**Product**
A small metal claw gripper, driven by a hobby servo, for classroom and hobby rovers.

**Who needs it, and why**
- We sell rover parts from a catalogue to schools and hobbyists. Their rovers can drive and see, but cannot pick anything up.
- Users are often beginners. They stall the claw, drop it and take it apart.

**What it must do**
- Grip blocks, cups and balls up to 50 mm wide, and card down to 1 mm thick.
- Carry 0.2 kg by friction alone.
- Go from open to shut, unloaded, in half a second or less at 6 V.

**Limits**
- At any opening: 160 mm high, 135 mm wide and 75 mm deep, lead not counted.
- Mass: 180 g at most, everything included.
- Indoor use, with dust and grit from the floor. No water.

**What it fits**
- Rover mount: four M3 screws on a 14 mm circle (standard servo U bracket), or two M3 screws 38 mm apart on a deck, centred on that circle. Screws come from below.
- Rover servo outlet: 4.8 to 6 V, 2.5 A at most, pulses of 1 to 2 ms at 50 Hz, three-way connector of 2.54 mm pitch, up to 250 mm from the claw.

**Service**
- A school technician can change the motor with ordinary hand tools.

**Volume and cost**
- 2,000 a year.
- Middle of the market: cost matters, but a claw that soon works loose comes back to us.

**How we make things**
- We are a small sheet-metal and turning shop.
- There is no money for press dies or moulds at this volume.
- Assembly is by hand, with an arbor press and simple jigs. Nothing should need setting by feel.

---

**What the grip has to deliver**

A 0.2 kg object weighs 1.96 N. With a friction coefficient of 0.3 on two bare metal faces, each jaw must press with 1.96 / (2 × 0.3) = 3.3 N, for as long as the rover carries the object. The jaws have rubber pads, which hold better when clean; dust takes some of that, so 3.3 N stays the measure. The harder case is misuse: a beginner stalls the claw on something rigid at full opening. That case sizes the pivots and plates.

**Jaws that stay nearly parallel**

The simplest claw has two jaws, each turning on one pivot. With the middle of the jaw face some 86 mm above the pivot, opening to 50 mm turns each jaw about 17° outward. The friction angle at 0.3 is also 17°, so a block would be on the point of squirting out. Rubber pads at 0.8 would hold it, but would spend 0.3 / 0.8 = 38% of their friction on that, and more when dusty. Jaws on slides stay parallel, but put long sliding faces in floor grit.

I hang each jaw on two arms, a crank and a link, both 41 mm between pivots. The crank axes are 13.75 mm each side of the centre line. The link pivots are 4.2 mm out and 15.5 mm higher, 18.2 mm from the crank axes. The finger is shaped so that each jaw toes in 2° when shut. Its pivots are only 17.5 mm apart, so this grows to 5° when open. The tips therefore meet first and can pinch card. The price is that a flat block is touched only along the tip edges.

The crank swings from 20° to 79° above horizontal. At 20° the opening between the pads is 54.5 mm at the tips and 63 mm at the heels.

**One motor, two toothed cranks**

Two standard-size servos would remove the gearing, but the second adds 55 g to a 163 g claw and doubles the 2.5 A stall current. Both limits fail. One servo turns the right crank, and teeth on its hub turn the left one.

The centres are 27.5 mm apart. Ten teeth to the full circle give module 2.75, coarse enough to laser-cut with 0.25 mm of backlash. Each crank needs only five. At stall a tooth carries 0.54 N·m / 13.75 mm = 39 N. The contact ratio is only about 1.07, so the teeth need grease and true centres.

**Torque, and the near-toggle at full opening**

Near closure the middle of a jaw face moves 36 mm per radian of crank. The 3.3 N grip therefore needs 2 × 3.3 × 0.036 = 0.24 N·m, held continuously. I choose a metal-gear standard servo with 1.08 N·m at stall and an estimated 0.4 N·m lasting. That gives 0.4 / (2 × 0.036) = 5.6 N a jaw lasting and 15 N at stall, before pivot friction.

With the crank down at 10° the tips would move only 3.9 mm per radian. Stall would give 0.54 / 0.0039 = 138 N a jaw without friction; I estimate half that, 70 N, with pivot friction of 0.1. The tip force would act 67.5 mm from the crank pin and the link 16 mm from it, so the link would carry 70 × 67.5 / 16 = 295 N, close to its yield, and more if the pivots ran with little friction.

A fixed stop therefore holds the right crank at 20°, where the tips move 11 mm per radian. Stall then gives at most 0.54 / 0.011 = 49 N a jaw and 49 × 68 / 17 = 196 N a link, even without friction. About 150 N reaches each crank axis.

**Plates in four layers**

From the back come base, links, fingers and cranks, each of 2 mm sheet with 0.85 mm between. Flat arms are 6061-T6. The link's relieved neck, 5.9 mm wide, would see about 245 MPa from pull and offset bending at 295 N. That is under 6061-T6's 275 MPa yield, but above 5052-H32's 193. The open stop brings it down to 245 × 196 / 295 = 163 MPa, which would still leave 5052-H32 little to spare. Round the bush at its finger end the link is narrower still, 9 − 6.5 = 2.5 mm net. The stress there, from pull, bending and press fit, must be worked out before release.

Base and jaw faces have bends of 2 mm inside radius, so they are 5052-H32. Each jaw face is two folded halves bolted either side of the finger, together 42 mm wide and 48 mm long. The right-hand half serves at the front of one jaw and the rear of the other, so two shapes make both jaws. Each face has six small holes, and over them a pad of 1 mm self-adhesive rubber that lies across both halves. One shape of pad serves both jaws.

**Pivots that do not run in aluminium**

A 2 mm plate turning on a pin with 0.03 mm of play could cock 0.86°, and aluminium wears quickly in grit. Each of the six arm pivots instead has a greased brass bush, 4 mm long, pressed into the rear plate. A stainless pin is pressed and screwed into the front plate. The bush's nose spaces the plates, and 0.1 mm of end play lies between two turned lengths, so nobody adjusts it.

The left crank has no servo shaft to steady it. Its brass bush is 6.7 mm long and turns on a stainless post. An M3 clinch stud and lock nut clamp the post to the base.

**Holding the servo**

The servo lies behind the base, its shaft pointing forward into a stock disc horn. Its 13 mm boss stands in a reamed 13.1 mm hole, which fixes the crank axis within 0.05 mm. Four turned standoffs set the lugs 7.75 mm behind the base, and their spigots stop the case turning. A tapped steel bar behind each lug takes two screws driven from the front.

The lower right screw also passes through the open stop, a stainless post 6 mm in diameter that is pressed into the base. The right crank's outer edge meets it 11.1 mm from the crank axis, so the whole stall torque puts 1.08 / 0.0111 = 97 N on it, 7.5 mm in front of the base. On the post's 7.5 mm foot that pulls at the screw with 97 × 7.5 / 3.75 = 194 N. Tightened to 0.15 N·m, the screw clamps with about 250 N.

The foot bends back under the servo and carries six M3 clinch nuts in the rover's two patterns.

**How it is made**

At 2,000 a year without dies, every plate is laser-cut. Only holes that take a bush, pin, boss or the open stop are reamed. The base is reamed after bending, in one jig, so its centres do not depend on the bend. Pins, bushes, posts and standoffs are turned from bar. The nut bars are sawn from flat. The rubber pads are bought, knife-cut without a die.

**Lead**

The servo's own 300 mm three-core lead and plug go straight to the outlet, or through the 150 mm extension lead in the box if it lies to the left. The case is fixed to the base, so the lead crosses no moving joint.

**Assembly and service**

1. Press nuts, stud, bushes and open stop into the base; add pins and links.
2. Stick the pads to the jaws, and fit the finished jaws to the links.
3. Fit the servo with standoffs and nut bars.
4. Fit the post, left crank, washer and lock nut.
5. Drive the servo to a known angle; fit the horn, then the right crank in mesh.
6. Press in the two crank-tip pins and drive their screws.
7. On a servo tester, find the pulse at which the 2 mm gauge pin passes through the right crank into the base. That is the open command.

To change the servo, the left crank must come off, since its hub covers two servo screws. Its tip pin is tapped out once the screw is backed off. The right crank can stay on the horn: with the jaws shut it clears the other two servo screws, and the horn screw comes out through its centre hole.

**Check against the brief**

- 50 mm objects: met, 54.5 mm between the pads at the open stop, and 53 mm at the open command, 3° short of it.
- 1 mm card: not shown yet. On nominal sizes the pads close to 0.1 mm at the tips, but backlash lets the left tip yield 0.25 / 13.75 × 34 = 0.6 mm. The shut command's step must take up this and the pivots' play.
- 0.2 kg: to be tested. The calculated grip is enough, 5.6 N against 3.3 N, but the lasting torque is an estimate. On bare metal a short block held off its centre of mass may swivel about the tip edges from about 0.1 kg. The rubber pads must bring the friction coefficient to 0.8, which lifts this to 0.1 × 0.8 / 0.3 = 0.27 kg; they must be tried dusty.
- Half a second: met, 59° / 430° per second = 0.14 s unloaded.
- Size: met, 140 of 160 mm high when shut, 115 of 135 mm wide when open, 65 of 75 mm deep.
- Mass: met on an estimate of 163 g, and about 5 g more for the extension lead, which leaves 180 − 163 − 5 = 12 g; a finished claw has to be weighed before release.
- Mounts: met, four nuts on a 14 mm circle and two 38 mm apart, centred on it.
- Supply: met on the servo's rating, but with no margin, since it draws the full 2.5 A at stall. Whether pulses of 1 to 2 ms cover the 56° step and a little more must be checked on the servo.
- Lead: met with the extension lead. The 300 mm lead leaves the servo at the right rear, so it reaches an outlet 250 mm away behind or to the right. To the left it must first pass some 60 mm across the base, which leaves about 240 mm. A stock 150 mm extension lead therefore comes in the box, at the price of one more plug: 240 + 150 = 390 mm.
- Motor change with hand tools: to be tested. It is slow, and the left crank-tip pin must be tapped out and then seated again without a press. A servo with another boss diameter needs another base hole. A new motor also needs its open and shut commands fixed afresh, so the gauge pin comes in the box; the rover's own pulses can replace the tester.
- Dust: to be tested. The bushes are greased but not sealed.
- No dies: met, plates are laser-cut and folded, the rest turned, sawn or bought.
- No setting by feel: met for the mechanism and the open command, missed for the shut command. The gauge pin fixes the open one with the crank at 23°. The shut one must lie a set step from it, 79 − 23 = 56° to where the pads meet and a little more; how much more has to be tried.
- Working loose: to be tested. The pivot, jaw, crank and servo screws have thread lock, and the left crank has a lock nut. The pads hold by their adhesive alone.
- Drops: to be tested, with a fall on an open jaw among them.
- Cost: not costed; parts and labour at 2,000 a year must be priced first.

Known weak spots: a stall on something wide puts about 150 N on the servo's output bearing. That needs a test, and the leaflet warns against it. But the shut command on a 50 mm block asks for the same stall, 1.08 N·m against an estimated 0.4 N·m lasting, and would overheat the servo. The command must stop just past contact; whether the rover can do so is a question for the buyer, still open. The open stop's screw also clamps a plastic lug, which may creep, so repeated stalls against the stop must be tried. I estimate up to 2 mm of fore-and-aft play at the left tip and 1.3 mm at the right.

**Open points**

- The step from the open command to the shut one has to be tried, and holds up the release.
- The stress in the link round its bush has to be worked out, and a finished claw weighed, before release.
- Whether the rover can stop the shut command just past contact is a question for the buyer.
- The extension lead and the gauge pin go in the box, so the model that follows leaves them out.

design.py (build123d, millimetres) builds the pieces and their assembly, and ends with product, the parts list, where each made piece names the folder of its shop programs. Its other words: bodies: what moves as one, the first standing still; joins: how the copies of a body hold; joints: a tree, each at 0 in the pose drawn; stops: copies that meet at the end of a range; loops: pins that close a linkage; couples: gears, screws, belts and cables; cables: drawn only; order: each copy with the way it comes from, and how far; show: about six seconds of the product at work; stands: false if it is held, hung or bolted down; mounted: what a wall, door or bench holds; part_of: the larger machine; carries: the load of its use; yearly: how many are made in a year; spec: the ratings, loads, sizes and flows of such a product; drives: what moves each axis; tools: tool points with their payload; tolerances: datums, sizes and fits that matter, by piece.

FILE: design.py
"""Rover claw: one hobby servo closes two paddle jaws through a pair of toothed cranks."""
import math

from build123d import *


# Sheet and holes
T = 2  # every plate
BENT_ALLOY, HARD_ALLOY = "aluminium 5052-H32", "aluminium 6061-T6"
BRASS, STAINLESS, BAR_STEEL = "brass C360", "stainless steel 303", "mild steel S235"
BEND_R = 2
BEND_OUT = BEND_R + T
M3 = 3
CLEAR_D = 3.2
CLINCH_HOLE = 4.2  # for an M3 clinch nut

# Linkage, right side: x from the centre line, heights from the crank axes
AXIS_Z = 31
CRANK_X = 13.75
LINK_PIVOT = (4.2, 15.5)
ARM = 41  # cranks and links, between pivots
KNUCKLE = 17.5  # finger, between pivots; under the base's spacing, so the jaws toe in more as they open
CRANK_ANGLE = 39.5
OPEN_ANGLE = 20  # at the open stop; further down, a stall would bring the links close to yield
SHUT_GAP = 0.1  # between the pads, at the tips
SHUT_TOE_IN = 2  # each jaw: more than play and spring take away, so the tips meet first

# Pivots: a pin, pressed and screwed into the front plate, turns in a greased brass bush that is pressed into the rear plate.
# Every seat and bore is reamed H7; end play lies between two turned lengths, whatever the sheet's thickness
RUN_FIT, PRESS_FIT, END_PLAY = 0.03, 0.03, 0.1
BUSH_LIMITS = (0.019, 0.034)  # r7, over the seat's size: every bush is tight in every H7 seat
LEAD_IN, PRESS_LEAD = 0.3, 0.15  # a pressed end tapers by the second over the first
BUSH_BORE, BUSH_SEAT, BUSH_NOSE = 5, 6.5, 0.8  # the nose keeps the plates apart
FLANGE_D, FLANGE_H = 7.5, 1.2
PIN_SEAT, PIN_SPIGOT = 4, 1.7
PIN_HEAD_D, PIN_HEAD_H = 7, 0.8
BUSH_H = FLANGE_H + T + BUSH_NOSE
PIN_JOURNAL = BUSH_H + END_PLAY
PLATE_GAP = BUSH_NOSE + END_PLAY / 2
LAYER = PLATE_GAP + T

# Rear faces of the plates; the base's front face is y = 0
LINK_Y = -PLATE_GAP
FINGER_Y = LINK_Y - LAYER
CRANK_Y = FINGER_Y - LAYER

# Idler: a long bush in the crank turns on a post, which the nut clamps to the base
IDLER_BORE, IDLER_SEAT, IDLER_HUB_D, IDLER_NOSE = 5.5, 7, 8.5, 0.2
POST_FOOT_D, POST_FOOT_H, POST_BORE = 10, 2, 3.1
IDLER_HUB_H = -CRANK_Y - POST_FOOT_H - END_PLAY / 2
IDLER_BUSH_H = IDLER_HUB_H + T + IDLER_NOSE
POST_H = POST_FOOT_H + IDLER_BUSH_H + END_PLAY

# Cranks
TEETH, SECTOR_TEETH = 10, 5  # module 2.75; the involutes run up to the tip rounds for a contact ratio of 1.07
TOOTH_STEP = 360 / TEETH
PRESSURE_ANGLE, BACKLASH = 22.5, 0.25
TIP_R, ROOT_R, HUB_R = 16.3, 10.8, 11.5
TIP_ROUND, ROOT_ROUND, HUB_ROUND = 1, 1.4, 1
DRIVE_TOOTH = 51  # from the arm to the first tooth
IDLER_TOOTH = DRIVE_TOOTH + TOOTH_STEP / 2
CRANK_W, CRANK_HEEL = 9.5, 6.7  # at the tip; how far the outer edge stands off at the hub, so that it meets the open stop at OPEN_ANGLE
SLOT_FROM, SLOT_TO, SLOT_W, SLOT_OFF = 12, 33.5, 3, 0.7
ACCESS_D = 7.5
HORN_CLOCK = 12  # horn holes against the arm

# Links
LINK_EYE, LINK_W = 8, 9  # at the base, at the finger
RELIEF_FROM, RELIEF_TO, RELIEF_RAMP, RELIEF_FLOOR = 2.5, 23, 4, 1.8

# Fingers and paddles: x outward from the link pivot, y toward the tip
FINGER_W, FINGER_TOP = 10, 30
GRIP_X, SPINE_X = -10, 0.5  # gripping face, outer edge
JAW_SCREWS = [(-3.2, 12.5), (-3.2, 25.5)]
PAD_W, PAD_FOOT, PAD_TOP = 20, 6, 54  # one half, from the finger's face
PAD_HEEL = 10
PAD_CUT = (7, 11)  # corner at the tip
PAD_HOLES = [(13, 40, 2.5), (13, 25.5, 2.5), (15, 13.5, 3.2)]  # across, along, diameter
RUBBER_T = 1  # jaw pad, on the gripping face

# Base
BASE_TOP, BASE_TOP_X = 20, 8
BASE_X, BASE_SHOULDER, BASE_HIP = 32, 6.5, -13
FOOT_X = 26.5
FOOT_DEPTH, FOOT_CUT = 30, 8  # from the front face
BEND_Z = BEND_OUT - AXIS_Z
WINDOW_W, WINDOW_TOP = 23, -17  # reaches down to the middle of the bend
MOUNT_Y, MOUNT_PCD = 20, 14  # four M3 nuts, to the hole circle of a standard servo U bracket
CHASSIS_X = 19  # two more, for a deck
BOSS_HOLE = 13.1  # reamed; it pilots the servo's boss, and so fixes the gear centres and the right crank's axis

# Gauge pin, 2 mm: it passes through the right crank into the base when the crank stands at the open command
GAUGE_ANGLE, GAUGE_HOLE = OPEN_ANGLE + 3, 2.1
GAUGE_AT = (11.5, 5)  # radius and angle from the crank axis, just outside the horn

# Standard-size servo (MG996R class); heights from the bottom of its case
SERVO_L, SERVO_W, SERVO_H = 40.7, 19.7, 42.9
SHAFT_OFF = 10.2  # from the middle of the case
SEAMS = (4.5, 22.5)
SHOULDER_H, DECK_H, BOSS_H, BOSS_D = 34, 36.6, 38.5, 13
DECK_L, DECK_W = 25.5, 18
LUG_H, LUG_T, LUG_SPAN, LUG_W, LUG_HOLE = 26.6, 2.5, 54, 19, 4.5
LUG_PITCH = (49, 10)
GROMMET = (5, 6.5, 3.8)
SPLINE_D, SPLINE_ROOT, SPLINE_TEETH, SPLINE_L = 5.9, 5.4, 25, 3.5  # 25T servo spline
SHAFT_SEAT, SHAFT_TAP = 4, 7

# Stock disc horn for the 25T spline
HORN_D, HORN_H, HORN_T, HORN_HUB_D, HORN_PCD = 20, 6, 2.5, 9, 14
HORN_FLOOR, HORN_CHAMFER = 1.5, 0.3
HORN_RECESS_D, HORN_RECESS = 6.2, HORN_H - SPLINE_L - HORN_FLOOR

# Servo mounting: screws from the front pass through base, standoffs and lugs into a nut bar behind each lug
SERVO_Y = CRANK_Y + HORN_H - SPLINE_L + SERVO_H
LUG_REAR = SERVO_Y - LUG_H
STANDOFF_D, STANDOFF_H = 7, LUG_REAR - LUG_T - T
SPIGOT_D, SPIGOT_H = LUG_HOLE - 0.2, LUG_T - 0.2  # in the lug's hole: it clocks the servo
BAR_W, BAR_L, BAR_T = 8, 16, 3

# Open stop: a post round one servo screw, pressed into the base, that reaches past the right crank
STOP_D, STOP_H, STOP_FOOT_D, STOP_FOOT_H, STOP_SEAT = 6, 9, 7.5, 2, 5

# Lead, and its three-way socket of 2.54 mm pitch
CORE_D = 1.2
PLUG_L, PLUG_PITCH = 14, 2.54
PLUG_AT = (-66, -62)  # 300 along the lead

WASHER_D, WASHER_H = 8, 0.5  # stock M3 washer; wider than the idler's seat, so it keeps the crank on its bush


def polar(radius, angle, centre=(0, 0)):
    return centre[0] + radius * math.cos(math.radians(angle)), centre[1] + radius * math.sin(math.radians(angle))


def heading(a, b):
    return math.degrees(math.atan2(b[1] - a[1], b[0] - a[0]))


def elbow(a, to_a, b, to_b):
    """The point to_a from a and to_b from b, left of the line from a to b."""
    span = math.dist(a, b)
    return polar(to_a, heading(a, b) + math.degrees(math.acos((to_a**2 + span**2 - to_b**2) / (2 * to_a * span))), a)


CRANK_AXIS = (CRANK_X, 0)
SHUT_PAD_TIP = polar(PAD_TOP, 90 + SHUT_TOE_IN, polar(GRIP_X - RUBBER_T, SHUT_TOE_IN))
SHUT_LINK_TIP = polar(ARM, math.degrees(math.acos((SHUT_GAP / 2 - SHUT_PAD_TIP[0] - LINK_PIVOT[0]) / ARM)), LINK_PIVOT)
SHUT_CRANK_TIP = elbow(SHUT_LINK_TIP, KNUCKLE, CRANK_AXIS, ARM)
SHUT_ANGLE = heading(CRANK_AXIS, SHUT_CRANK_TIP)
KNUCKLE_ANGLE = heading(SHUT_LINK_TIP, SHUT_CRANK_TIP) - SHUT_TOE_IN
CRANK_TIP = polar(ARM, CRANK_ANGLE, CRANK_AXIS)
LINK_TIP = elbow(LINK_PIVOT, ARM, CRANK_TIP, KNUCKLE)
LINK_ANGLE = heading(LINK_PIVOT, LINK_TIP)
TOE_IN = heading(LINK_TIP, CRANK_TIP) - KNUCKLE_ANGLE

KNUCKLE_HOLE = polar(KNUCKLE, KNUCKLE_ANGLE)
LUG_HOLES = [(-SHAFT_OFF + i * LUG_PITCH[0] / 2, j * LUG_PITCH[1] / 2) for i in (-1, 1) for j in (-1, 1)]
SERVO_SCREWS = [(CRANK_X + x, y) for x, y in LUG_HOLES]
STOP_AT = SERVO_SCREWS[2]  # lower right
BASE_PIVOTS = [LINK_PIVOT, (-LINK_PIVOT[0], LINK_PIVOT[1])]
FOOT_NUTS = [*[polar(MOUNT_PCD / 2, 45 + 90 * i, (0, MOUNT_Y)) for i in range(4)], (CHASSIS_X, MOUNT_Y), (-CHASSIS_X, MOUNT_Y)]
BAR_HOLES = [(0, j * LUG_PITCH[1] / 2) for j in (-1, 1)]
IDLER_AXIS = (-CRANK_X, 0)
HORN_HOLES = [polar(HORN_PCD / 2, HORN_CLOCK + 90 * i) for i in range(4)]
LOW = (Align.CENTER, Align.CENTER, Align.MIN)


def corners(sketch, points):
    """The vertices of a sketch that lie nearest to the points."""
    return [sketch.vertices().sort_by_distance((*p, 0))[0] for p in points]


def base_upright():
    side = [(FOOT_X, BEND_Z), (FOOT_X, BEND_Z + 1), (BASE_X, BASE_HIP), (BASE_X, BASE_SHOULDER), (BASE_TOP_X, BASE_TOP)]
    with BuildSketch() as upright:
        Polygon(*side, *[(-x, y) for x, y in reversed(side)], align=None)
        fillet(upright.vertices().filter_by_position(Axis.Y, BASE_HIP, BASE_TOP), 4)
        with Locations((0, BEND_Z)):
            RectangleRounded(WINDOW_W, 2 * (WINDOW_TOP - BEND_Z), 1, mode=Mode.SUBTRACT)
        with Locations(*SERVO_SCREWS):
            Circle(CLEAR_D / 2, mode=Mode.SUBTRACT)
        with Locations(polar(*GAUGE_AT, CRANK_AXIS)):
            Circle(GAUGE_HOLE / 2, mode=Mode.SUBTRACT)
    return upright.sketch


def base_foot():
    """Seen from above: y runs back from the base's front face."""
    side = [(FOOT_X, BEND_OUT), (FOOT_X, FOOT_DEPTH - FOOT_CUT), (FOOT_X - FOOT_CUT, FOOT_DEPTH)]
    with BuildSketch() as foot:
        Polygon(*side, *[(-x, y) for x, y in reversed(side)], align=None)
        fillet(foot.vertices().filter_by_position(Axis.Y, FOOT_DEPTH - FOOT_CUT, FOOT_DEPTH), 3)
    return foot.sketch


def make_base():
    """The foot is bent back under the servo, and carries clinch nuts: the mounting screws come from below."""
    upright, foot = base_upright(), base_foot()
    with BuildPart() as base:
        extrude(upright, T, dir=(0, 0, 1))
        for width, angle, mode in ((2 * FOOT_X, 90, Mode.ADD), (WINDOW_W, 45, Mode.SUBTRACT)):
            with BuildSketch(Plane.XZ.offset(-BEND_Z)):
                Rectangle(width, T, align=(Align.CENTER, Align.MIN))
            revolve(axis=Axis((0, BEND_Z, -BEND_R), (1, 0, 0)), revolution_arc=angle, mode=mode)
        with BuildSketch(Plane((0, -AXIS_Z, T), x_dir=(1, 0, 0), z_dir=(0, 1, 0))) as sole:
            add(foot)
            with Locations(*FOOT_NUTS):
                Circle(CLINCH_HOLE / 2, mode=Mode.SUBTRACT)
        extrude(sole.sketch, T, dir=(0, 1, 0))
        with Locations(*[(x, y, T) for x, y in BASE_PIVOTS]):
            Hole(BUSH_SEAT / 2, T)
        with Locations((*CRANK_AXIS, T)):
            Hole(BOSS_HOLE / 2, T)
        with Locations((*IDLER_AXIS, T)):  # for an M3 clinch stud
            Hole(M3 / 2, T)
        with Locations((*STOP_AT, T)):
            Hole(STOP_SEAT / 2, T)
    return base.part


def flank(radius):
    """The point of a tooth's involute at that radius; under the base circle the flank is radial."""
    base = CRANK_X * math.cos(math.radians(PRESSURE_ANGLE))
    roll, pitch_roll = math.acos(min(base / radius, 1)), math.radians(PRESSURE_ANGLE)
    half = math.pi / TEETH / 2 - BACKLASH / CRANK_X / 4 + math.tan(pitch_roll) - pitch_roll - math.tan(roll) + roll
    return polar(radius, math.degrees(half))


def tooth():
    base = CRANK_X * math.cos(math.radians(PRESSURE_ANGLE))
    with BuildSketch() as form:
        with BuildLine():
            Line(flank(ROOT_R - 1), flank(base))
            for low, high in ((base, CRANK_X), (CRANK_X, TIP_R)):
                ThreePointArc(flank(low), flank(low + (high - low) / 3), flank(high))
            mirror(about=Plane.XZ)
            for x, y in (flank(ROOT_R - 1), flank(TIP_R)):
                Line((x, -y), (x, y))
        make_face()
        fillet(form.vertices().group_by(Axis.X)[-1], TIP_ROUND)
    return form.sketch


def crank_outline(first_tooth):
    """Arm along x, teeth on the side toward the other crank."""
    form, last_tooth = tooth(), first_tooth + (SECTOR_TEETH - 1) * TOOTH_STEP
    heel = (math.sqrt(HUB_R**2 - CRANK_HEEL**2), -CRANK_HEEL)
    tangent = polar(CRANK_W / 2, heading((ARM, 0), heel) + math.degrees(math.acos(CRANK_W / 2 / math.dist((ARM, 0), heel))), (ARM, 0))
    with BuildSketch() as crank:
        with BuildLine():
            inner = (math.sqrt(HUB_R**2 - CRANK_W**2 / 4), CRANK_W / 2)
            Line(heel, tangent)
            ThreePointArc(tangent, (ARM + CRANK_W / 2, 0), (ARM, CRANK_W / 2))
            Line((ARM, CRANK_W / 2), inner)
            RadiusArc(inner, polar(HUB_R, first_tooth), -HUB_R)
            Line(polar(HUB_R, first_tooth), polar(ROOT_R, first_tooth))
            ThreePointArc(polar(ROOT_R, first_tooth), polar(ROOT_R, 90), polar(ROOT_R, last_tooth))
            Line(polar(ROOT_R, last_tooth), polar(HUB_R, last_tooth))
            ThreePointArc(polar(HUB_R, last_tooth), polar(HUB_R, 270), heel)
        make_face()
        with PolarLocations(0, SECTOR_TEETH, first_tooth, SECTOR_TEETH * TOOTH_STEP):
            add(form)
        fillet([v for v in crank.vertices() if abs(math.hypot(v.X, v.Y) - HUB_R) < 0.01], HUB_ROUND)
        fillet([v for v in crank.vertices() if abs(math.hypot(v.X, v.Y) - ROOT_R) < 0.01], ROOT_ROUND)
        with Locations(((SLOT_FROM + SLOT_TO) / 2, -SLOT_OFF)):
            SlotOverall(SLOT_TO - SLOT_FROM, SLOT_W, mode=Mode.SUBTRACT)
    return crank.sketch


def drive_crank_blank():
    outline = crank_outline(DRIVE_TOOTH)
    with BuildSketch() as blank:
        add(outline)
        Circle(ACCESS_D / 2, mode=Mode.SUBTRACT)
        with Locations(*HORN_HOLES):
            Circle(CLEAR_D / 2, mode=Mode.SUBTRACT)
        with Locations(polar(GAUGE_AT[0], GAUGE_AT[1] - GAUGE_ANGLE)):
            Circle(GAUGE_HOLE / 2, mode=Mode.SUBTRACT)
    return blank.sketch


def make_drive_crank():
    blank = drive_crank_blank()
    with BuildPart() as crank:
        extrude(blank, T, dir=(0, 0, 1))
        with Locations((ARM, 0, T)):
            Hole(PIN_SEAT / 2)
    return crank.part


def make_idler_crank():
    blank = crank_outline(IDLER_TOOTH)
    with BuildPart() as crank:
        extrude(blank, T, dir=(0, 0, 1))
        with Locations((0, 0, T)):
            Hole(IDLER_SEAT / 2)
        with Locations((ARM, 0, T)):
            Hole(PIN_SEAT / 2)
    return crank.part


def link_blank():
    eye, edge = LINK_EYE / 2, LINK_W / 2
    relief = [(RELIEF_FROM, eye), (RELIEF_FROM + RELIEF_RAMP, RELIEF_FLOOR), (RELIEF_TO - RELIEF_RAMP, RELIEF_FLOOR), (RELIEF_TO, edge)]
    with BuildSketch() as blank:
        with BuildLine():
            Polyline((0, eye), *relief, (ARM, edge))
            ThreePointArc((ARM, edge), (ARM + edge, 0), (ARM, -edge))
            Line((ARM, -edge), (0, -eye))
            ThreePointArc((0, -eye), (-eye, 0), (0, eye))
        make_face()
        fillet(corners(blank, relief), 3)
    return blank.sketch


def make_link():
    blank = link_blank()
    with BuildPart() as link:
        extrude(blank, T, dir=(0, 0, 1))
        with Locations((0, 0, T)):
            Hole(PIN_SEAT / 2)
        with Locations((ARM, 0, T)):
            Hole(BUSH_SEAT / 2)
    return link.part


def finger_blank():
    def knee(x, side):
        edge = polar(FINGER_W / 2, KNUCKLE_ANGLE + 90 * side)
        return x, edge[1] + (x - edge[0]) * math.tan(math.radians(KNUCKLE_ANGLE))

    outer, inner = (polar(FINGER_W / 2, KNUCKLE_ANGLE + 90 * side, KNUCKLE_HOLE) for side in (1, -1))
    blade = [knee(SPINE_X, 1), (SPINE_X, FINGER_TOP), (SPINE_X - FINGER_W, FINGER_TOP), knee(SPINE_X - FINGER_W, -1)]
    with BuildSketch() as blank:
        with BuildLine():
            Polyline(outer, *blade, inner)
            ThreePointArc(inner, polar(FINGER_W / 2, KNUCKLE_ANGLE, KNUCKLE_HOLE), outer)
        make_face()
        fillet(corners(blank, blade), 2)
        with Locations(*JAW_SCREWS):
            Circle(CLEAR_D / 2, mode=Mode.SUBTRACT)
    return blank.sketch


def make_finger():
    blank = finger_blank()
    with BuildPart() as finger:
        extrude(blank, T, dir=(0, 0, 1))
        with Locations((0, 0, T)):
            Hole(PIN_SEAT / 2)
        with Locations((*KNUCKLE_HOLE, T)):
            Hole(BUSH_SEAT / 2)
    return finger.part


def paddle_flange():
    root = GRIP_X + BEND_OUT
    outline = [(root, PAD_FOOT), (SPINE_X, PAD_FOOT), (SPINE_X, FINGER_TOP), (root, PAD_TOP)]
    with BuildSketch() as flange:
        Polygon(*outline, align=None)
        fillet(corners(flange, outline[1:3]), 2)
    return flange.sketch


def paddle_pad():
    """x runs across the pad, away from the finger."""
    outline = [(BEND_OUT, PAD_FOOT), (PAD_W, PAD_HEEL), (PAD_W, PAD_TOP - PAD_CUT[1]), (PAD_W - PAD_CUT[0], PAD_TOP), (BEND_OUT, PAD_TOP)]
    with BuildSketch() as pad:
        Polygon(*outline, align=None)
        fillet(corners(pad, outline[1:4]), 1)
        for x, y, d in PAD_HOLES:
            with Locations((x, y)):
                Circle(d / 2, mode=Mode.SUBTRACT)
    return pad.sketch


def make_paddle_rh():
    """Front half of the right jaw, and rear half of the left one."""
    flange, pad = paddle_flange(), paddle_pad()
    with BuildPart() as paddle:
        extrude(flange, T, dir=(0, 0, 1))
        with BuildSketch(Plane.YZ.offset(GRIP_X + BEND_OUT)) as web:
            with Locations((PAD_FOOT, 0)):
                Rectangle(PAD_TOP - PAD_FOOT, T, align=Align.MIN)
        revolve(web.sketch, Axis((GRIP_X + BEND_OUT, 0, BEND_OUT), (0, 1, 0)), 90)
        with BuildSketch(Plane((GRIP_X, 0, 0), x_dir=(0, 0, 1), z_dir=(-1, 0, 0))) as face:
            add(pad)
        extrude(face.sketch, T, dir=(1, 0, 0))
        with Locations(*[(x, y, T) for x, y in JAW_SCREWS]):
            Hole(CLEAR_D / 2)
    return paddle.part


def make_paddle_lh():
    right_hand = make_paddle_rh()
    with BuildPart() as paddle:
        add(right_hand)
        mirror(about=Plane.XY, mode=Mode.REPLACE)
    return paddle.part


def make_jaw_pad():
    """Rubber, across both halves of a jaw; the same for either jaw."""
    outline = [(BEND_OUT, PAD_FOOT), (PAD_W, PAD_HEEL), (PAD_W, PAD_TOP - PAD_CUT[1]), (PAD_W - PAD_CUT[0], PAD_TOP)]
    side = [(T / 2 + x, y) for x, y in outline]
    with BuildPart() as pad:
        with BuildSketch(Plane((GRIP_X, 0, T / 2), x_dir=(0, 0, 1), z_dir=(-1, 0, 0))):
            Polygon(*side, *[(-x, y) for x, y in reversed(side)], align=None)
        extrude(amount=RUBBER_T)
        fillet(pad.edges().filter_by(Axis.X), 1)
    return pad.part


def taper_end(body):
    """The lead-in of a press fit, on the top of a round body."""
    end = body.faces().sort_by(Axis.Z)[-1]
    chamfer(end.edges(), PRESS_LEAD, LEAD_IN, reference=end)


def bush(bore, seat, flange_d, flange_h, length):
    """The flange at z = 0 stops on the plate's rear face; the pin or post enters from that end."""
    with BuildPart() as body:
        Cylinder(flange_d / 2, flange_h, align=LOW)
        Cylinder((seat + PRESS_FIT) / 2, length, align=LOW)
        taper_end(body)
        with Locations(Rot(180, 0, 0)):
            CounterSinkHole(bore / 2, bore / 2 + LEAD_IN, counter_sink_angle=90)
    return body.part


def make_pivot_bush():
    return bush(BUSH_BORE, BUSH_SEAT, FLANGE_D, FLANGE_H, BUSH_H)


def make_idler_bush():
    return bush(IDLER_BORE, IDLER_SEAT, IDLER_HUB_D, IDLER_HUB_H, IDLER_BUSH_H)


def make_pivot_pin():
    """Head, journal and spigot. The press fit keeps it from turning; the screw draws the plate onto the journal's shoulder."""
    with BuildPart() as pin:
        Cylinder(PIN_HEAD_D / 2, PIN_HEAD_H, align=LOW)
        with Locations((0, 0, PIN_HEAD_H)):
            Cylinder((BUSH_BORE - RUN_FIT) / 2, PIN_JOURNAL, align=LOW)
            Cylinder((PIN_SEAT + PRESS_FIT) / 2, PIN_JOURNAL + PIN_SPIGOT, align=LOW)
        taper_end(pin)
        Hole(M3 / 2)  # tapped through
    return pin.part


def make_idler_post():
    with BuildPart() as post:
        Cylinder(POST_FOOT_D / 2, POST_FOOT_H, align=LOW)
        Cylinder((IDLER_BORE - RUN_FIT) / 2, POST_H, align=LOW)
        chamfer(post.edges().filter_by(GeomType.CIRCLE).sort_by(Axis.Z)[-1], LEAD_IN)
        Hole(POST_BORE / 2)
    return post.part


def make_open_stop():
    """Its front end at z = 0; the spigot is pressed into the base, and a servo screw passes through."""
    with BuildPart() as stop:
        Cylinder(STOP_D / 2, STOP_H, align=LOW)
        with Locations((0, 0, STOP_H - STOP_FOOT_H)):
            Cylinder(STOP_FOOT_D / 2, STOP_FOOT_H, align=LOW)
        Cylinder((STOP_SEAT + PRESS_FIT) / 2, STOP_H + PIN_SPIGOT, align=LOW)
        taper_end(stop)
        Hole(CLEAR_D / 2)
    return stop.part


def make_standoff():
    with BuildPart() as standoff:
        Cylinder(STANDOFF_D / 2, STANDOFF_H, align=LOW)
        Cylinder(SPIGOT_D / 2, STANDOFF_H + SPIGOT_H, align=LOW)
        taper_end(standoff)
        with Locations(Rot(180, 0, 0)):
            CounterSinkHole(CLEAR_D / 2, CLEAR_D / 2 + LEAD_IN, counter_sink_angle=90)
    return standoff.part


def make_nut_bar():
    """It lies in the corner between lug and case, and takes both screws, so it needs no spanner."""
    with BuildPart() as bar:
        Box(BAR_W, BAR_L, BAR_T, align=LOW)
        with Locations(*BAR_HOLES):  # tapped through
            Hole(M3 / 2)
    return bar.part


def make_servo_case():
    """Shaft along z, the bottom of the case at z = 0."""
    middle, end = -SHAFT_OFF, SERVO_L / 2 - SHAFT_OFF
    with BuildPart() as case:
        with BuildSketch():
            with Locations((middle, 0)):
                RectangleRounded(SERVO_L, SERVO_W, 1.5)
        extrude(amount=SHOULDER_H)
        fillet(case.edges().group_by(Axis.Z)[0] + case.edges().group_by(Axis.Z)[-1], 0.8)
        with BuildSketch(*[Plane.XY.offset(z) for z in SEAMS]):  # between bottom cover, body and gear cover
            with Locations((middle, 0)):
                Rectangle(SERVO_L + 1, SERVO_W + 1)
                RectangleRounded(SERVO_L - 0.4, SERVO_W - 0.4, 1.3, mode=Mode.SUBTRACT)
        extrude(amount=0.3, mode=Mode.SUBTRACT)
        with BuildSketch(Plane.XY.offset(SHOULDER_H)) as deck:
            Circle(DECK_W / 2)
            Rectangle(DECK_L, DECK_W, align=(Align.MAX, Align.CENTER))
            fillet(deck.vertices().group_by(Axis.X)[0], 1.5)
        extrude(amount=DECK_H - SHOULDER_H)
        Cylinder(BOSS_D / 2, BOSS_H, align=LOW)
        chamfer(case.edges().group_by(Axis.Z)[-1], 0.5)
        with BuildSketch(Plane.XY.offset(LUG_H)):
            with Locations((middle, 0)):
                RectangleRounded(LUG_SPAN, LUG_W, 1.5)
            with Locations(*LUG_HOLES):
                Circle(LUG_HOLE / 2, mode=Mode.SUBTRACT)
            with Locations((middle, 0)), GridLocations(LUG_SPAN, LUG_PITCH[1], 2, 2):
                Rectangle(LUG_SPAN - LUG_PITCH[0], 2.4, mode=Mode.SUBTRACT)
        extrude(amount=LUG_T)
        with BuildSketch(Plane.XZ):  # ribs on the lugs
            with Locations((middle, LUG_H + LUG_T)):
                Trapezoid(LUG_SPAN - 1, 2, 18, align=(Align.CENTER, Align.MIN))
        extrude(amount=0.7, both=True)
        with Locations((end, 0, SEAMS[0])):  # grommet
            Box(*GROMMET, align=(Align.MIN, Align.CENTER, Align.CENTER))
        fillet(case.edges().filter_by(Axis.X).filter_by_position(Axis.X, end + 1, end + GROMMET[0]).filter_by_position(Axis.Z, 0, LUG_H / 2), 1)
        with BuildSketch():  # four case screws in their pockets
            with Locations((middle, 0)), GridLocations(SERVO_L - 6, SERVO_W - 6, 2, 2):
                Circle(2)
                Circle(1.7, mode=Mode.SUBTRACT)
                Rectangle(2, 0.5)
                Rectangle(0.5, 2)
        extrude(amount=1, mode=Mode.SUBTRACT)
        with Locations((0, 0, BOSS_H)):
            Hole(SPLINE_D / 2 + 0.05, SHAFT_SEAT)
    return case.part


def spline():
    with BuildSketch() as teeth:
        Polygon(*[polar((SPLINE_ROOT if i % 2 else SPLINE_D) / 2, 180 * i / SPLINE_TEETH) for i in range(2 * SPLINE_TEETH)], align=None)
    return teeth.sketch


def make_servo_output():
    teeth = spline()
    with BuildPart() as shaft:
        with Locations((0, 0, BOSS_H - SHAFT_SEAT)):
            Cylinder(SPLINE_D / 2, SHAFT_SEAT + 0.5, align=LOW)
        with BuildSketch(Plane.XY.offset(BOSS_H)):
            add(teeth)
        extrude(amount=SERVO_H - BOSS_H)
        with Locations((0, 0, SERVO_H)):
            Hole(M3 / 2, SHAFT_TAP)
    return shaft.part


def make_servo_horn():
    """Its face at z = 0, the hub below."""
    teeth = spline()
    with BuildPart() as horn:
        with Locations((0, 0, -HORN_T)):
            Cylinder(HORN_D / 2, HORN_T, align=LOW)
        chamfer(horn.edges().filter_by(GeomType.CIRCLE), HORN_CHAMFER)
        with Locations((0, 0, -HORN_H)):
            Cylinder(HORN_HUB_D / 2, HORN_H, align=LOW)
        chamfer(horn.edges().group_by(Axis.Z)[0], HORN_CHAMFER)
        with BuildSketch(Plane.XY.offset(-HORN_H)):
            add(teeth)
        extrude(amount=SPLINE_L, mode=Mode.SUBTRACT)
        CounterBoreHole(CLEAR_D / 2, HORN_RECESS_D / 2, HORN_RECESS)
        with Locations(*HORN_HOLES):  # tapped M3
            Hole(M3 / 2)
    return horn.part


def make_plug():
    """Lying flat, the lead entering at x = 0."""
    with BuildPart() as plug:
        Box(PLUG_L, 3 * PLUG_PITCH, PLUG_PITCH, align=(Align.MAX, Align.CENTER, Align.MIN))
        chamfer(plug.edges().filter_by(Axis.X).group_by(Axis.Z)[-1], 0.5)  # key
        with Locations((-PLUG_L, 0, PLUG_PITCH / 2)), GridLocations(0, PLUG_PITCH, 1, 3):
            Box(12, 1, 1, mode=Mode.SUBTRACT)
        with Locations((-PLUG_L / 2 + 2, 0, PLUG_PITCH)), GridLocations(0, PLUG_PITCH, 1, 3):
            Box(3, 1.2, 0.8, mode=Mode.SUBTRACT)
    return plug.part


def shank(length):
    with BuildPart() as rod:
        with Locations((0, 0, -length)):
            Cylinder(M3 / 2, length, align=LOW)
        chamfer(rod.edges().group_by(Axis.Z)[0], 0.35)
    return rod.part


def make_cap_screw(length):
    """ISO 4762 M3."""
    rod = shank(length)
    with BuildPart() as screw:
        Cylinder(2.75, 3, align=LOW)
        chamfer(screw.edges().group_by(Axis.Z)[-1], 0.3)
        with BuildSketch(Plane.XY.offset(3)):
            RegularPolygon(1.25, 6, major_radius=False)
        extrude(amount=-1.65, mode=Mode.SUBTRACT)
        add(rod)
    return screw.part


def make_button_screw(length):
    """ISO 7380 M3."""
    rod = shank(length)
    with BuildPart() as screw:
        with BuildSketch(Plane.XZ):
            with BuildLine():
                Polyline((1.25, 1.65), (0, 1.65), (0, 0), (2.85, 0), (2.85, 0.25))
                RadiusArc((2.85, 0.25), (1.25, 1.65), -3.2)
            make_face()
        revolve(axis=Axis.Z)
        with BuildSketch(Plane.XY.offset(1.65)):
            RegularPolygon(1, 6, major_radius=False)
        extrude(amount=-1.1, mode=Mode.SUBTRACT)
        add(rod)
    return screw.part


def make_nut(nylon_insert=False):
    """ISO 4032 M3, or ISO 10511 M3."""
    with BuildPart() as nut:
        Cylinder(3.2, 2.4, align=LOW)
        chamfer(nut.edges().filter_by(GeomType.CIRCLE), 0.4)
        with BuildSketch():
            RegularPolygon(2.75, 6, major_radius=False)
        extrude(amount=2.4, mode=Mode.INTERSECT)
        if nylon_insert:
            Cylinder(2.6, 4, align=LOW)
            fillet(nut.edges().group_by(Axis.Z)[-1], 0.5)
        Hole(M3 / 2)
    return nut.part


def make_clinch_nut():
    """M3; its shank lies below z = 0, in the sheet."""
    with BuildPart() as nut:
        Cylinder(3.15, 1.5, align=LOW)
        Cylinder(CLINCH_HOLE / 2, 0.9, align=(Align.CENTER, Align.CENTER, Align.MAX))
        Hole(M3 / 2)
    return nut.part


def make_clinch_stud(length):
    with BuildPart() as stud:
        Cylinder(M3 / 2, length, align=LOW)
        chamfer(stud.edges().group_by(Axis.Z)[-1], 0.35)
    return stud.part


def make_washer():
    """Plain washer, M3."""
    with BuildPart() as washer:
        Cylinder(WASHER_D / 2, WASHER_H, align=LOW)
        Hole(CLEAR_D / 2)
    return washer.part


def spot(point, y, side=1):
    """A point of the linkage in the product; side -1 is the left."""
    return [side * point[0], y, AXIS_Z + point[1]]


def front(point, y, angle=0, side=1):
    """A place whose z points forward."""
    return Pos(*spot(point, y, side)) * Rot(90, 0, 0) * Rot(0, 0, angle)


def rear(point, y, side=1):
    """A place whose z points backward."""
    return Pos(*spot(point, y, side)) * Rot(-90, 0, 0)


def plate(point, y, angle, side=1):
    """A plate with its rear face at y; on the left it is turned over."""
    return front(point, y, angle) if side > 0 else Pos(0, 2 * y - T, 0) * Rot(0, 0, 180) * front(point, y, angle)


SIDES = (1, -1)
DRIVE = plate(CRANK_AXIS, CRANK_Y, CRANK_ANGLE)
FINGERS = {side: plate(LINK_TIP, FINGER_Y, TOE_IN, side) for side in SIDES}
# Each pivot by the rear face of its front plate
PIVOTS = [(point, y, side) for point, y in ((LINK_PIVOT, LINK_Y), (LINK_TIP, FINGER_Y), (CRANK_TIP, CRANK_Y)) for side in SIDES]
JAW_POINTS = [polar(math.hypot(*p), heading((0, 0), p) + TOE_IN, LINK_TIP) for p in JAW_SCREWS]
LUG_MIDDLES = [(CRANK_X - SHAFT_OFF + i * LUG_PITCH[0] / 2, 0) for i in (-1, 1)]

if __name__ == "__main__":
    link, finger, paddle_rh, paddle_lh = make_link(), make_finger(), make_paddle_rh(), make_paddle_lh()
    pivot_bush, pivot_pin, standoff, nut_bar = make_pivot_bush(), make_pivot_pin(), make_standoff(), make_nut_bar()
    screw_6, screw_10, button_16 = make_cap_screw(6), make_cap_screw(10), make_button_screw(16)
    nut, clinch_nut, jaw_pad = make_nut(), make_clinch_nut(), make_jaw_pad()
    assembly = Compound(children=[
        front((0, 0), T) * make_base(),  # Base-1
        DRIVE * make_drive_crank(),  # Drive crank-1
        plate(CRANK_AXIS, CRANK_Y, CRANK_ANGLE, -1) * make_idler_crank(),  # Idler crank-1
        *[plate(LINK_PIVOT, LINK_Y, LINK_ANGLE, side) * link for side in SIDES],  # Link
        *[FINGERS[side] * finger for side in SIDES],  # Finger
        *[FINGERS[side] * Pos(0, 0, T) * paddle_rh for side in SIDES],  # Jaw paddle RH
        *[FINGERS[side] * paddle_lh for side in SIDES],  # Jaw paddle LH
        *[FINGERS[side] * jaw_pad for side in SIDES],  # Jaw pad
        *[front(point, y + LAYER + FLANGE_H, side=side) * pivot_bush for point, y, side in PIVOTS],  # Pivot bush
        *[front(point, y + PIN_JOURNAL + PIN_HEAD_H, side=side) * pivot_pin for point, y, side in PIVOTS],  # Pivot pin
        front(IDLER_AXIS, CRANK_Y + IDLER_HUB_H) * make_idler_bush(),  # Idler bush-1
        front(IDLER_AXIS, 0) * make_idler_post(),  # Idler post-1
        rear(STOP_AT, -STOP_H) * make_open_stop(),  # Open stop-1
        *[rear(point, T) * standoff for point in SERVO_SCREWS],  # Standoff
        front(CRANK_AXIS, SERVO_Y) * make_servo_case(),  # Servo case-1
        front(CRANK_AXIS, SERVO_Y, CRANK_ANGLE) * make_servo_output(),  # Servo output-1
        DRIVE * make_servo_horn(),  # Servo horn-1
        DRIVE * Pos(0, 0, -HORN_RECESS) * make_button_screw(6),  # Horn screw-1
        *[DRIVE * Pos(x, y, T) * screw_6 for x, y in HORN_HOLES[1::2]],  # Crank screw, thread lock
        *[front(point, y - T, side=side) * screw_6 for point, y, side in PIVOTS],  # Pivot screw, thread lock
        *[front(point, FINGER_Y - 2 * T, side=side) * screw_10 for side in SIDES for point in JAW_POINTS],  # Paddle screw, thread lock
        *[rear(point, FINGER_Y + T, side) * Rot(0, 0, 30 - side * TOE_IN) * nut for side in SIDES for point in JAW_POINTS],  # Paddle nut
        front(IDLER_AXIS, T) * make_clinch_stud(16),  # Idler stud-1
        front(IDLER_AXIS, -POST_H) * make_washer(),  # Idler washer-1
        front(IDLER_AXIS, -POST_H - WASHER_H) * make_nut(nylon_insert=True),  # Idler nut-1
        *[front(point, 0) * button_16 for point in SERVO_SCREWS if point != STOP_AT],  # Servo screw, thread lock
        front(STOP_AT, -STOP_H) * make_button_screw(25),  # Stop screw, thread lock-1
        *[rear(point, LUG_REAR) * nut_bar for point in LUG_MIDDLES],  # Nut bar
        *[Pos(x, y, T) * clinch_nut for x, y in FOOT_NUTS],  # Foot nut
        Pos(*PLUG_AT) * Rot(0, 0, 180) * make_plug(),  # Servo plug-1
    ])

# The lead leaves the grommet on edge, loops round the front and ends flat in its plug.
LEAD_START = (CRANK_X + SERVO_L / 2 - SHAFT_OFF + GROMMET[0], SERVO_Y - SEAMS[0], AXIS_Z)
LEAD_WAY = [LEAD_START, (40, 29, 28.5), (45, 15.5, 22), (42, 6, 16), (33, -2, 11), (18, -8, 6.5), (-3, -10.5, 3), (-22, -9, 2),
            (-42, -5.5, 2), (-55, -7, 2), (-76, -17, 2), (-97, -24, 2),
            (-114, -28, 2), (-128, -42, 2), (-120, -58, 2), (-98, -62, 2), (*PLUG_AT, PLUG_PITCH / 2)]


def core(place, colour):
    """One core of the flat lead; place 1 is the top one."""
    points = [Vector(p) + Vector(0, 0, place * CORE_D) for p in LEAD_WAY[:-1]] + [Vector(LEAD_WAY[-1]) + Vector(0, place * PLUG_PITCH, 0)]
    ways = [Vector(1, 0, 0), *[(b - a).normalized() for a, b in zip(points, points[2:])], Vector(1, 0, 0)]
    return {"d": CORE_D, "finish": colour, "through": [["frame", list(p), list(w)] for p, w in zip(points, ways)]}


def copies(piece, *numbers):
    return [f"{piece}-{n}" for n in numbers]


def put(names, side, travel=20):
    """One step: side -1 comes from the front, 1 from behind."""
    return {"put": names, "from": [0, side, 0], "travel": travel}


def bushed(name, host, bush_copy):
    return {"group": name, "steps": [{"put": [host]}, put([bush_copy], 1)]}


def jaw(name, n):
    front_half, rear_half = ("Jaw paddle RH", "Jaw paddle LH") if n == 1 else ("Jaw paddle LH", "Jaw paddle RH")
    return {"group": name, "steps": [
        {"put": copies("Finger", n)}, put(copies("Pivot bush", 4 + n), 1), put(copies(front_half, n), -1), put(copies(rear_half, n), 1),
        put(copies(PADDLE_SCREW, 2 * n - 1, 2 * n), -1), put(copies("Paddle nut", 2 * n - 1, 2 * n), 1),
        {"put": copies("Jaw pad", n), "from": [-1 if n == 1 else 1, 0, 0], "travel": 20}]}


def pin(n):
    return [f"Pivot pin-{n}", f"{PIVOT_SCREW}-{n}"]


def jaw_body(n):
    return [*copies("Finger", n), *copies("Jaw paddle RH", n), *copies("Jaw paddle LH", n), *copies(PADDLE_SCREW, 2 * n - 1, 2 * n),
            *copies("Paddle nut", 2 * n - 1, 2 * n), *pin(2 + n), *copies("Pivot bush", 4 + n), *copies("Jaw pad", n)]


def hinge(name, on, moves, at, side, **more):
    """Positive turns the cranks and links toward shut."""
    return {"name": name, "type": "hinge", "on": on, "moves": moves, "at": at, "axis": [0, -side, 0], **more}


def sheet(folder, alloy):
    return {"folder": folder, "material": alloy, "finish": "polished aluminium"}


def turned(folder, material, finish):
    return {"folder": folder, "material": material, "finish": finish}


def tapped(start, end):
    return {"male": False, "d": M3, "pitch": 0.5, "from": list(start), "to": list(end)}


def bush_seat(seat, flange_h):
    """The limits of a bush's pressed diameter, from its size as drawn."""
    return {"features": [{"at": [(seat + PRESS_FIT) / 2, 0, flange_h + T / 2], "size": [round(limit - PRESS_FIT, 3) for limit in BUSH_LIMITS]}]}


CRANK_SCREW, PIVOT_SCREW, PADDLE_SCREW, SERVO_SCREW, STOP_SCREW = (
    f"{name} screw, thread lock" for name in ("Crank", "Pivot", "Paddle", "Servo", "Stop"))
SERVO = "MG996R metal-gear hobby servo with potentiometer, 4.8-6 V, 1.08 N m, 2.5 A stall"
STALL = 1.08
SHUT, OPEN = round(SHUT_ANGLE - CRANK_ANGLE, 1), OPEN_ANGLE - CRANK_ANGLE
PAD_MIDDLE = (FINGERS[1] * Pos(GRIP_X, (PAD_FOOT + PAD_TOP) / 2, T + BEND_OUT)).position
FOUR, SIX = range(1, 5), range(1, 7)
REAR_PLATES = ["Base-1", "Base-1", *copies("Link", 1, 2), *copies("Finger", 1, 2)]
FRONT_PLATES = [*copies("Link", 1, 2), *copies("Finger", 1, 2), "Drive crank-1", "Idler crank-1"]

product = {
    "name": "Servo robot claw gripper",
    "yearly": 2000,
    "pieces": {
        "Base": sheet("base", BENT_ALLOY),
        "Drive crank": sheet("drive_crank", HARD_ALLOY),
        "Idler crank": sheet("idler_crank", HARD_ALLOY),
        "Link": sheet("link", HARD_ALLOY),
        "Finger": sheet("finger", HARD_ALLOY),
        "Jaw paddle RH": sheet("paddle_rh", BENT_ALLOY),
        "Jaw paddle LH": sheet("paddle_lh", BENT_ALLOY),
        "Jaw pad": {"bought": "1 mm natural rubber sheet with self-adhesive back, knife-cut to shape", "material": "natural rubber",
                    "finish": "black plastic", "grams": 2.2},
        "Pivot bush": turned("pivot_bush", BRASS, "brass"),
        "Pivot pin": {**turned("pivot_pin", STAINLESS, "stainless steel"),
                      "threads": [tapped((0, 0, PIN_HEAD_H + PIN_JOURNAL + PIN_SPIGOT), (0, 0, 0))]},
        "Idler bush": turned("idler_bush", BRASS, "brass"),
        "Idler post": turned("idler_post", STAINLESS, "stainless steel"),
        "Open stop": turned("open_stop", STAINLESS, "stainless steel"),
        "Standoff": turned("standoff", HARD_ALLOY, "aluminium"),
        "Nut bar": {"folder": "nut_bar", "material": BAR_STEEL, "finish": "blackened steel",
                    "threads": [tapped((x, y, BAR_T), (x, y, 0)) for x, y in BAR_HOLES]},
        "Servo horn": {"bought": "25T aluminium disc horn 20 x 6, four M3 on a 14 circle", "material": HARD_ALLOY, "finish": "aluminium",
                       "grams": 2.2, "threads": [tapped((x, y, 0), (x, y, -HORN_T)) for x, y in HORN_HOLES]},
        "Servo case": {"bought": SERVO, "material": "PA6-GF30", "finish": "black plastic", "grams": 53.5},
        "Servo output": {"bought": SERVO, "material": "brass", "finish": "brass", "grams": 1.5,
                         "threads": [tapped((0, 0, SERVO_H), (0, 0, SERVO_H - SHAFT_TAP))]},
        "Servo plug": {"bought": "3-way JR servo plug, 2.54 mm, 3 A", "material": "PA6", "finish": "black plastic", "grams": 0.5},
        "Horn screw": {"bought": "ISO7380 M3x6", "finish": "blackened steel"},
        CRANK_SCREW: {"bought": "ISO4762 M3x6", "finish": "blackened steel"},
        PIVOT_SCREW: {"bought": "ISO4762 M3x6", "finish": "blackened steel"},
        PADDLE_SCREW: {"bought": "ISO4762 M3x10", "finish": "blackened steel"},
        "Paddle nut": {"bought": "ISO4032 M3", "finish": "zinc steel"},
        "Idler stud": {"bought": "STUD M3x16", "finish": "zinc steel"},
        "Idler washer": {"bought": f"M3 plain washer {CLEAR_D} x {WASHER_D} x {WASHER_H}", "material": "steel", "finish": "zinc steel", "grams": 0.17},
        "Idler nut": {"bought": "ISO10511 M3", "finish": "zinc steel"},
        SERVO_SCREW: {"bought": "ISO7380 M3x16", "finish": "blackened steel"},
        STOP_SCREW: {"bought": "ISO7380 M3x25", "finish": "blackened steel"},
        "Foot nut": {"bought": "CLINCH M3", "finish": "zinc steel"},
    },
    "tolerances": {"Pivot bush": bush_seat(BUSH_SEAT, FLANGE_H), "Idler bush": bush_seat(IDLER_SEAT, IDLER_HUB_H)},
    "bodies": {
        "frame": ["Base-1"],
        "drive crank": ["Drive crank-1", "Servo output-1", "Servo horn-1", "Horn screw-1", *copies(CRANK_SCREW, 1, 2), *pin(5)],
        "idler crank": ["Idler crank-1", "Idler bush-1", *pin(6)],
        "right link": ["Link-1", *pin(1), "Pivot bush-3"],
        "left link": ["Link-2", *pin(2), "Pivot bush-4"],
        "right jaw": jaw_body(1),
        "left jaw": jaw_body(2),
    },
    "joins": [*[[copy, "Base-1", "press"] for copy in ("Idler stud-1", "Open stop-1", *copies("Foot nut", *SIX))],
              ["Idler bush-1", "Idler crank-1", "press"],
              # The pads hold by their adhesive backs
              *[[f"Jaw pad-{n}", f"{half}-{n}", "glue"] for n in (1, 2) for half in ("Jaw paddle RH", "Jaw paddle LH")],
              *[[f"Pivot bush-{n}", host, "press"] for n, host in zip(SIX, REAR_PLATES)],
              *[[f"Pivot pin-{n}", host, "press"] for n, host in zip(SIX, FRONT_PLATES)]],
    "joints": [
        hinge("grip", "frame", "drive crank", spot(CRANK_AXIS, CRANK_Y), 1, range=[OPEN, SHUT]),
        hinge("idler", "frame", "idler crank", spot(CRANK_AXIS, CRANK_Y - T / 2, -1), -1),
        hinge("right knuckle", "drive crank", "right jaw", spot(CRANK_TIP, FINGER_Y - T / 2), 1),
        hinge("left knuckle", "idler crank", "left jaw", spot(CRANK_TIP, FINGER_Y - T / 2, -1), -1),
        hinge("right link", "frame", "right link", spot(LINK_PIVOT, T / 2), 1),
        hinge("left link", "frame", "left link", spot(LINK_PIVOT, T / 2, -1), -1),
    ],
    "loops": [{"between": [f"{name} link", f"{name} jaw"], "at": spot(LINK_TIP, LINK_Y - T / 2, side), "axis": [0, 1, 0]}
              for name, side in zip(("right", "left"), SIDES)],
    "couples": [{"follows": "idler", "drive": "grip", "ratio": 1, "between": ["Idler crank-1", "Drive crank-1"]}],
    "stops": [{"joint": "grip", "at": SHUT, "between": ["Jaw pad-1", "Jaw pad-2"]},
              {"joint": "grip", "at": OPEN, "between": ["Open stop-1", "Drive crank-1"]}],
    "drives": [{"joint": "grip", "by": ["Servo case-1", "Servo output-1"], "rated": 0.4, "peak": STALL, "speed": 430, "brake": False}],
    "tools": [{"on": "Jaw paddle RH-1", "at": list(PAD_MIDDLE), "payload_kg": 0.2}],
    # One rail: 4.8 to 6 V from the rover's servo supply, 2.5 A at stall, on the red core, with brown as its return.
    # The orange core brings pulses of 1 to 2 ms at 50 Hz to the servo's own board, which drives the motor and reads the potentiometer.
    # There is no brake, further sensor or stop button: the rover's switch cuts the rail.
    "cables": [core(1, "#5a3a3c plastic"), core(0, "#c0282d plastic"), core(-1, "#ee8434 plastic")],
    # Every screw is driven from the front, with medium thread lock: 0.4 N m in the pins, 0.15 through the servo's lugs, 0.5 elsewhere.
    # The idler's nut takes 0.7 N m. Bushes and teeth get lithium grease. An anvil backs each pin's head until its plate is pressed on.
    "order": [
        {"put": ["Base-1"]},
        {"put": copies("Foot nut", *SIX), "from": [0, 0, 1], "travel": 10},
        put(["Idler stud-1", *copies("Pivot bush", 1, 2)], 1),
        put(["Open stop-1"], -1),
        put(copies("Pivot pin", 1, 2), 1),
        bushed("right link", "Link-1", "Pivot bush-3"),
        put(["@right link"], -1),
        bushed("left link", "Link-2", "Pivot bush-4"),
        put(["@left link"], -1),
        put(copies(PIVOT_SCREW, 1, 2), -1),
        put(copies("Pivot pin", 3, 4), 1),
        jaw("right jaw", 1),
        put(["@right jaw"], -1, 50),
        jaw("left jaw", 2),
        put(["@left jaw"], -1, 50),
        put(copies(PIVOT_SCREW, 3, 4), -1, 30),
        {"group": "servo", "steps": [{"put": ["Servo case-1", "Servo output-1"]}, put(copies("Standoff", *FOUR), -1)]},
        put(["@servo"], 1, 30),
        {"put": ["Nut bar-1"], "from": [-1, 0, 0], "travel": 20},
        put(copies(SERVO_SCREW, 1, 2), -1),
        {"put": ["Nut bar-2"], "from": [1, 0, 0], "travel": 20},
        put([*copies(SERVO_SCREW, 3), *copies(STOP_SCREW, 1)], -1, 30),
        put(["Idler post-1"], -1),
        bushed("idler", "Idler crank-1", "Idler bush-1"),
        put(["@idler"], -1),
        put(["Idler washer-1"], -1),
        put(["Idler nut-1"], -1),
        put(["Servo horn-1"], -1),
        put(["Horn screw-1"], -1),
        put(["Drive crank-1"], -1),
        put(copies(CRANK_SCREW, 1, 2), -1),
        put(copies("Pivot pin", 5, 6), 1),
        put(copies(PIVOT_SCREW, 5, 6), -1),
        {"put": ["Servo plug-1"], "from": [1, 0, 0], "travel": 20},
    ],
    "show": [{"move": {"grip": OPEN}, "seconds": 1.2}, {"move": {"grip": SHUT}, "seconds": 2},
             {"move": {"grip": OPEN}, "seconds": 1.6}, {"move": {"grip": 0}, "seconds": 1.2}],
    "carries": [{"on": [*copies("Jaw paddle RH", 1, 2), *copies("Jaw paddle LH", 1, 2)], "newtons": 2}],
    "stands": False,  # empty, it only just stands on its foot; it works bolted to the rover
    "mounted": ["Base-1"],
    "part_of": "small rover",
    "spec": {
        "grams": 163,
        "volts": 6,
        "loads": [{"joint": "grip", "newton_metres": STALL}],
        "mates": [["Base-1", f"PCD {MOUNT_PCD}"]],
    },
}
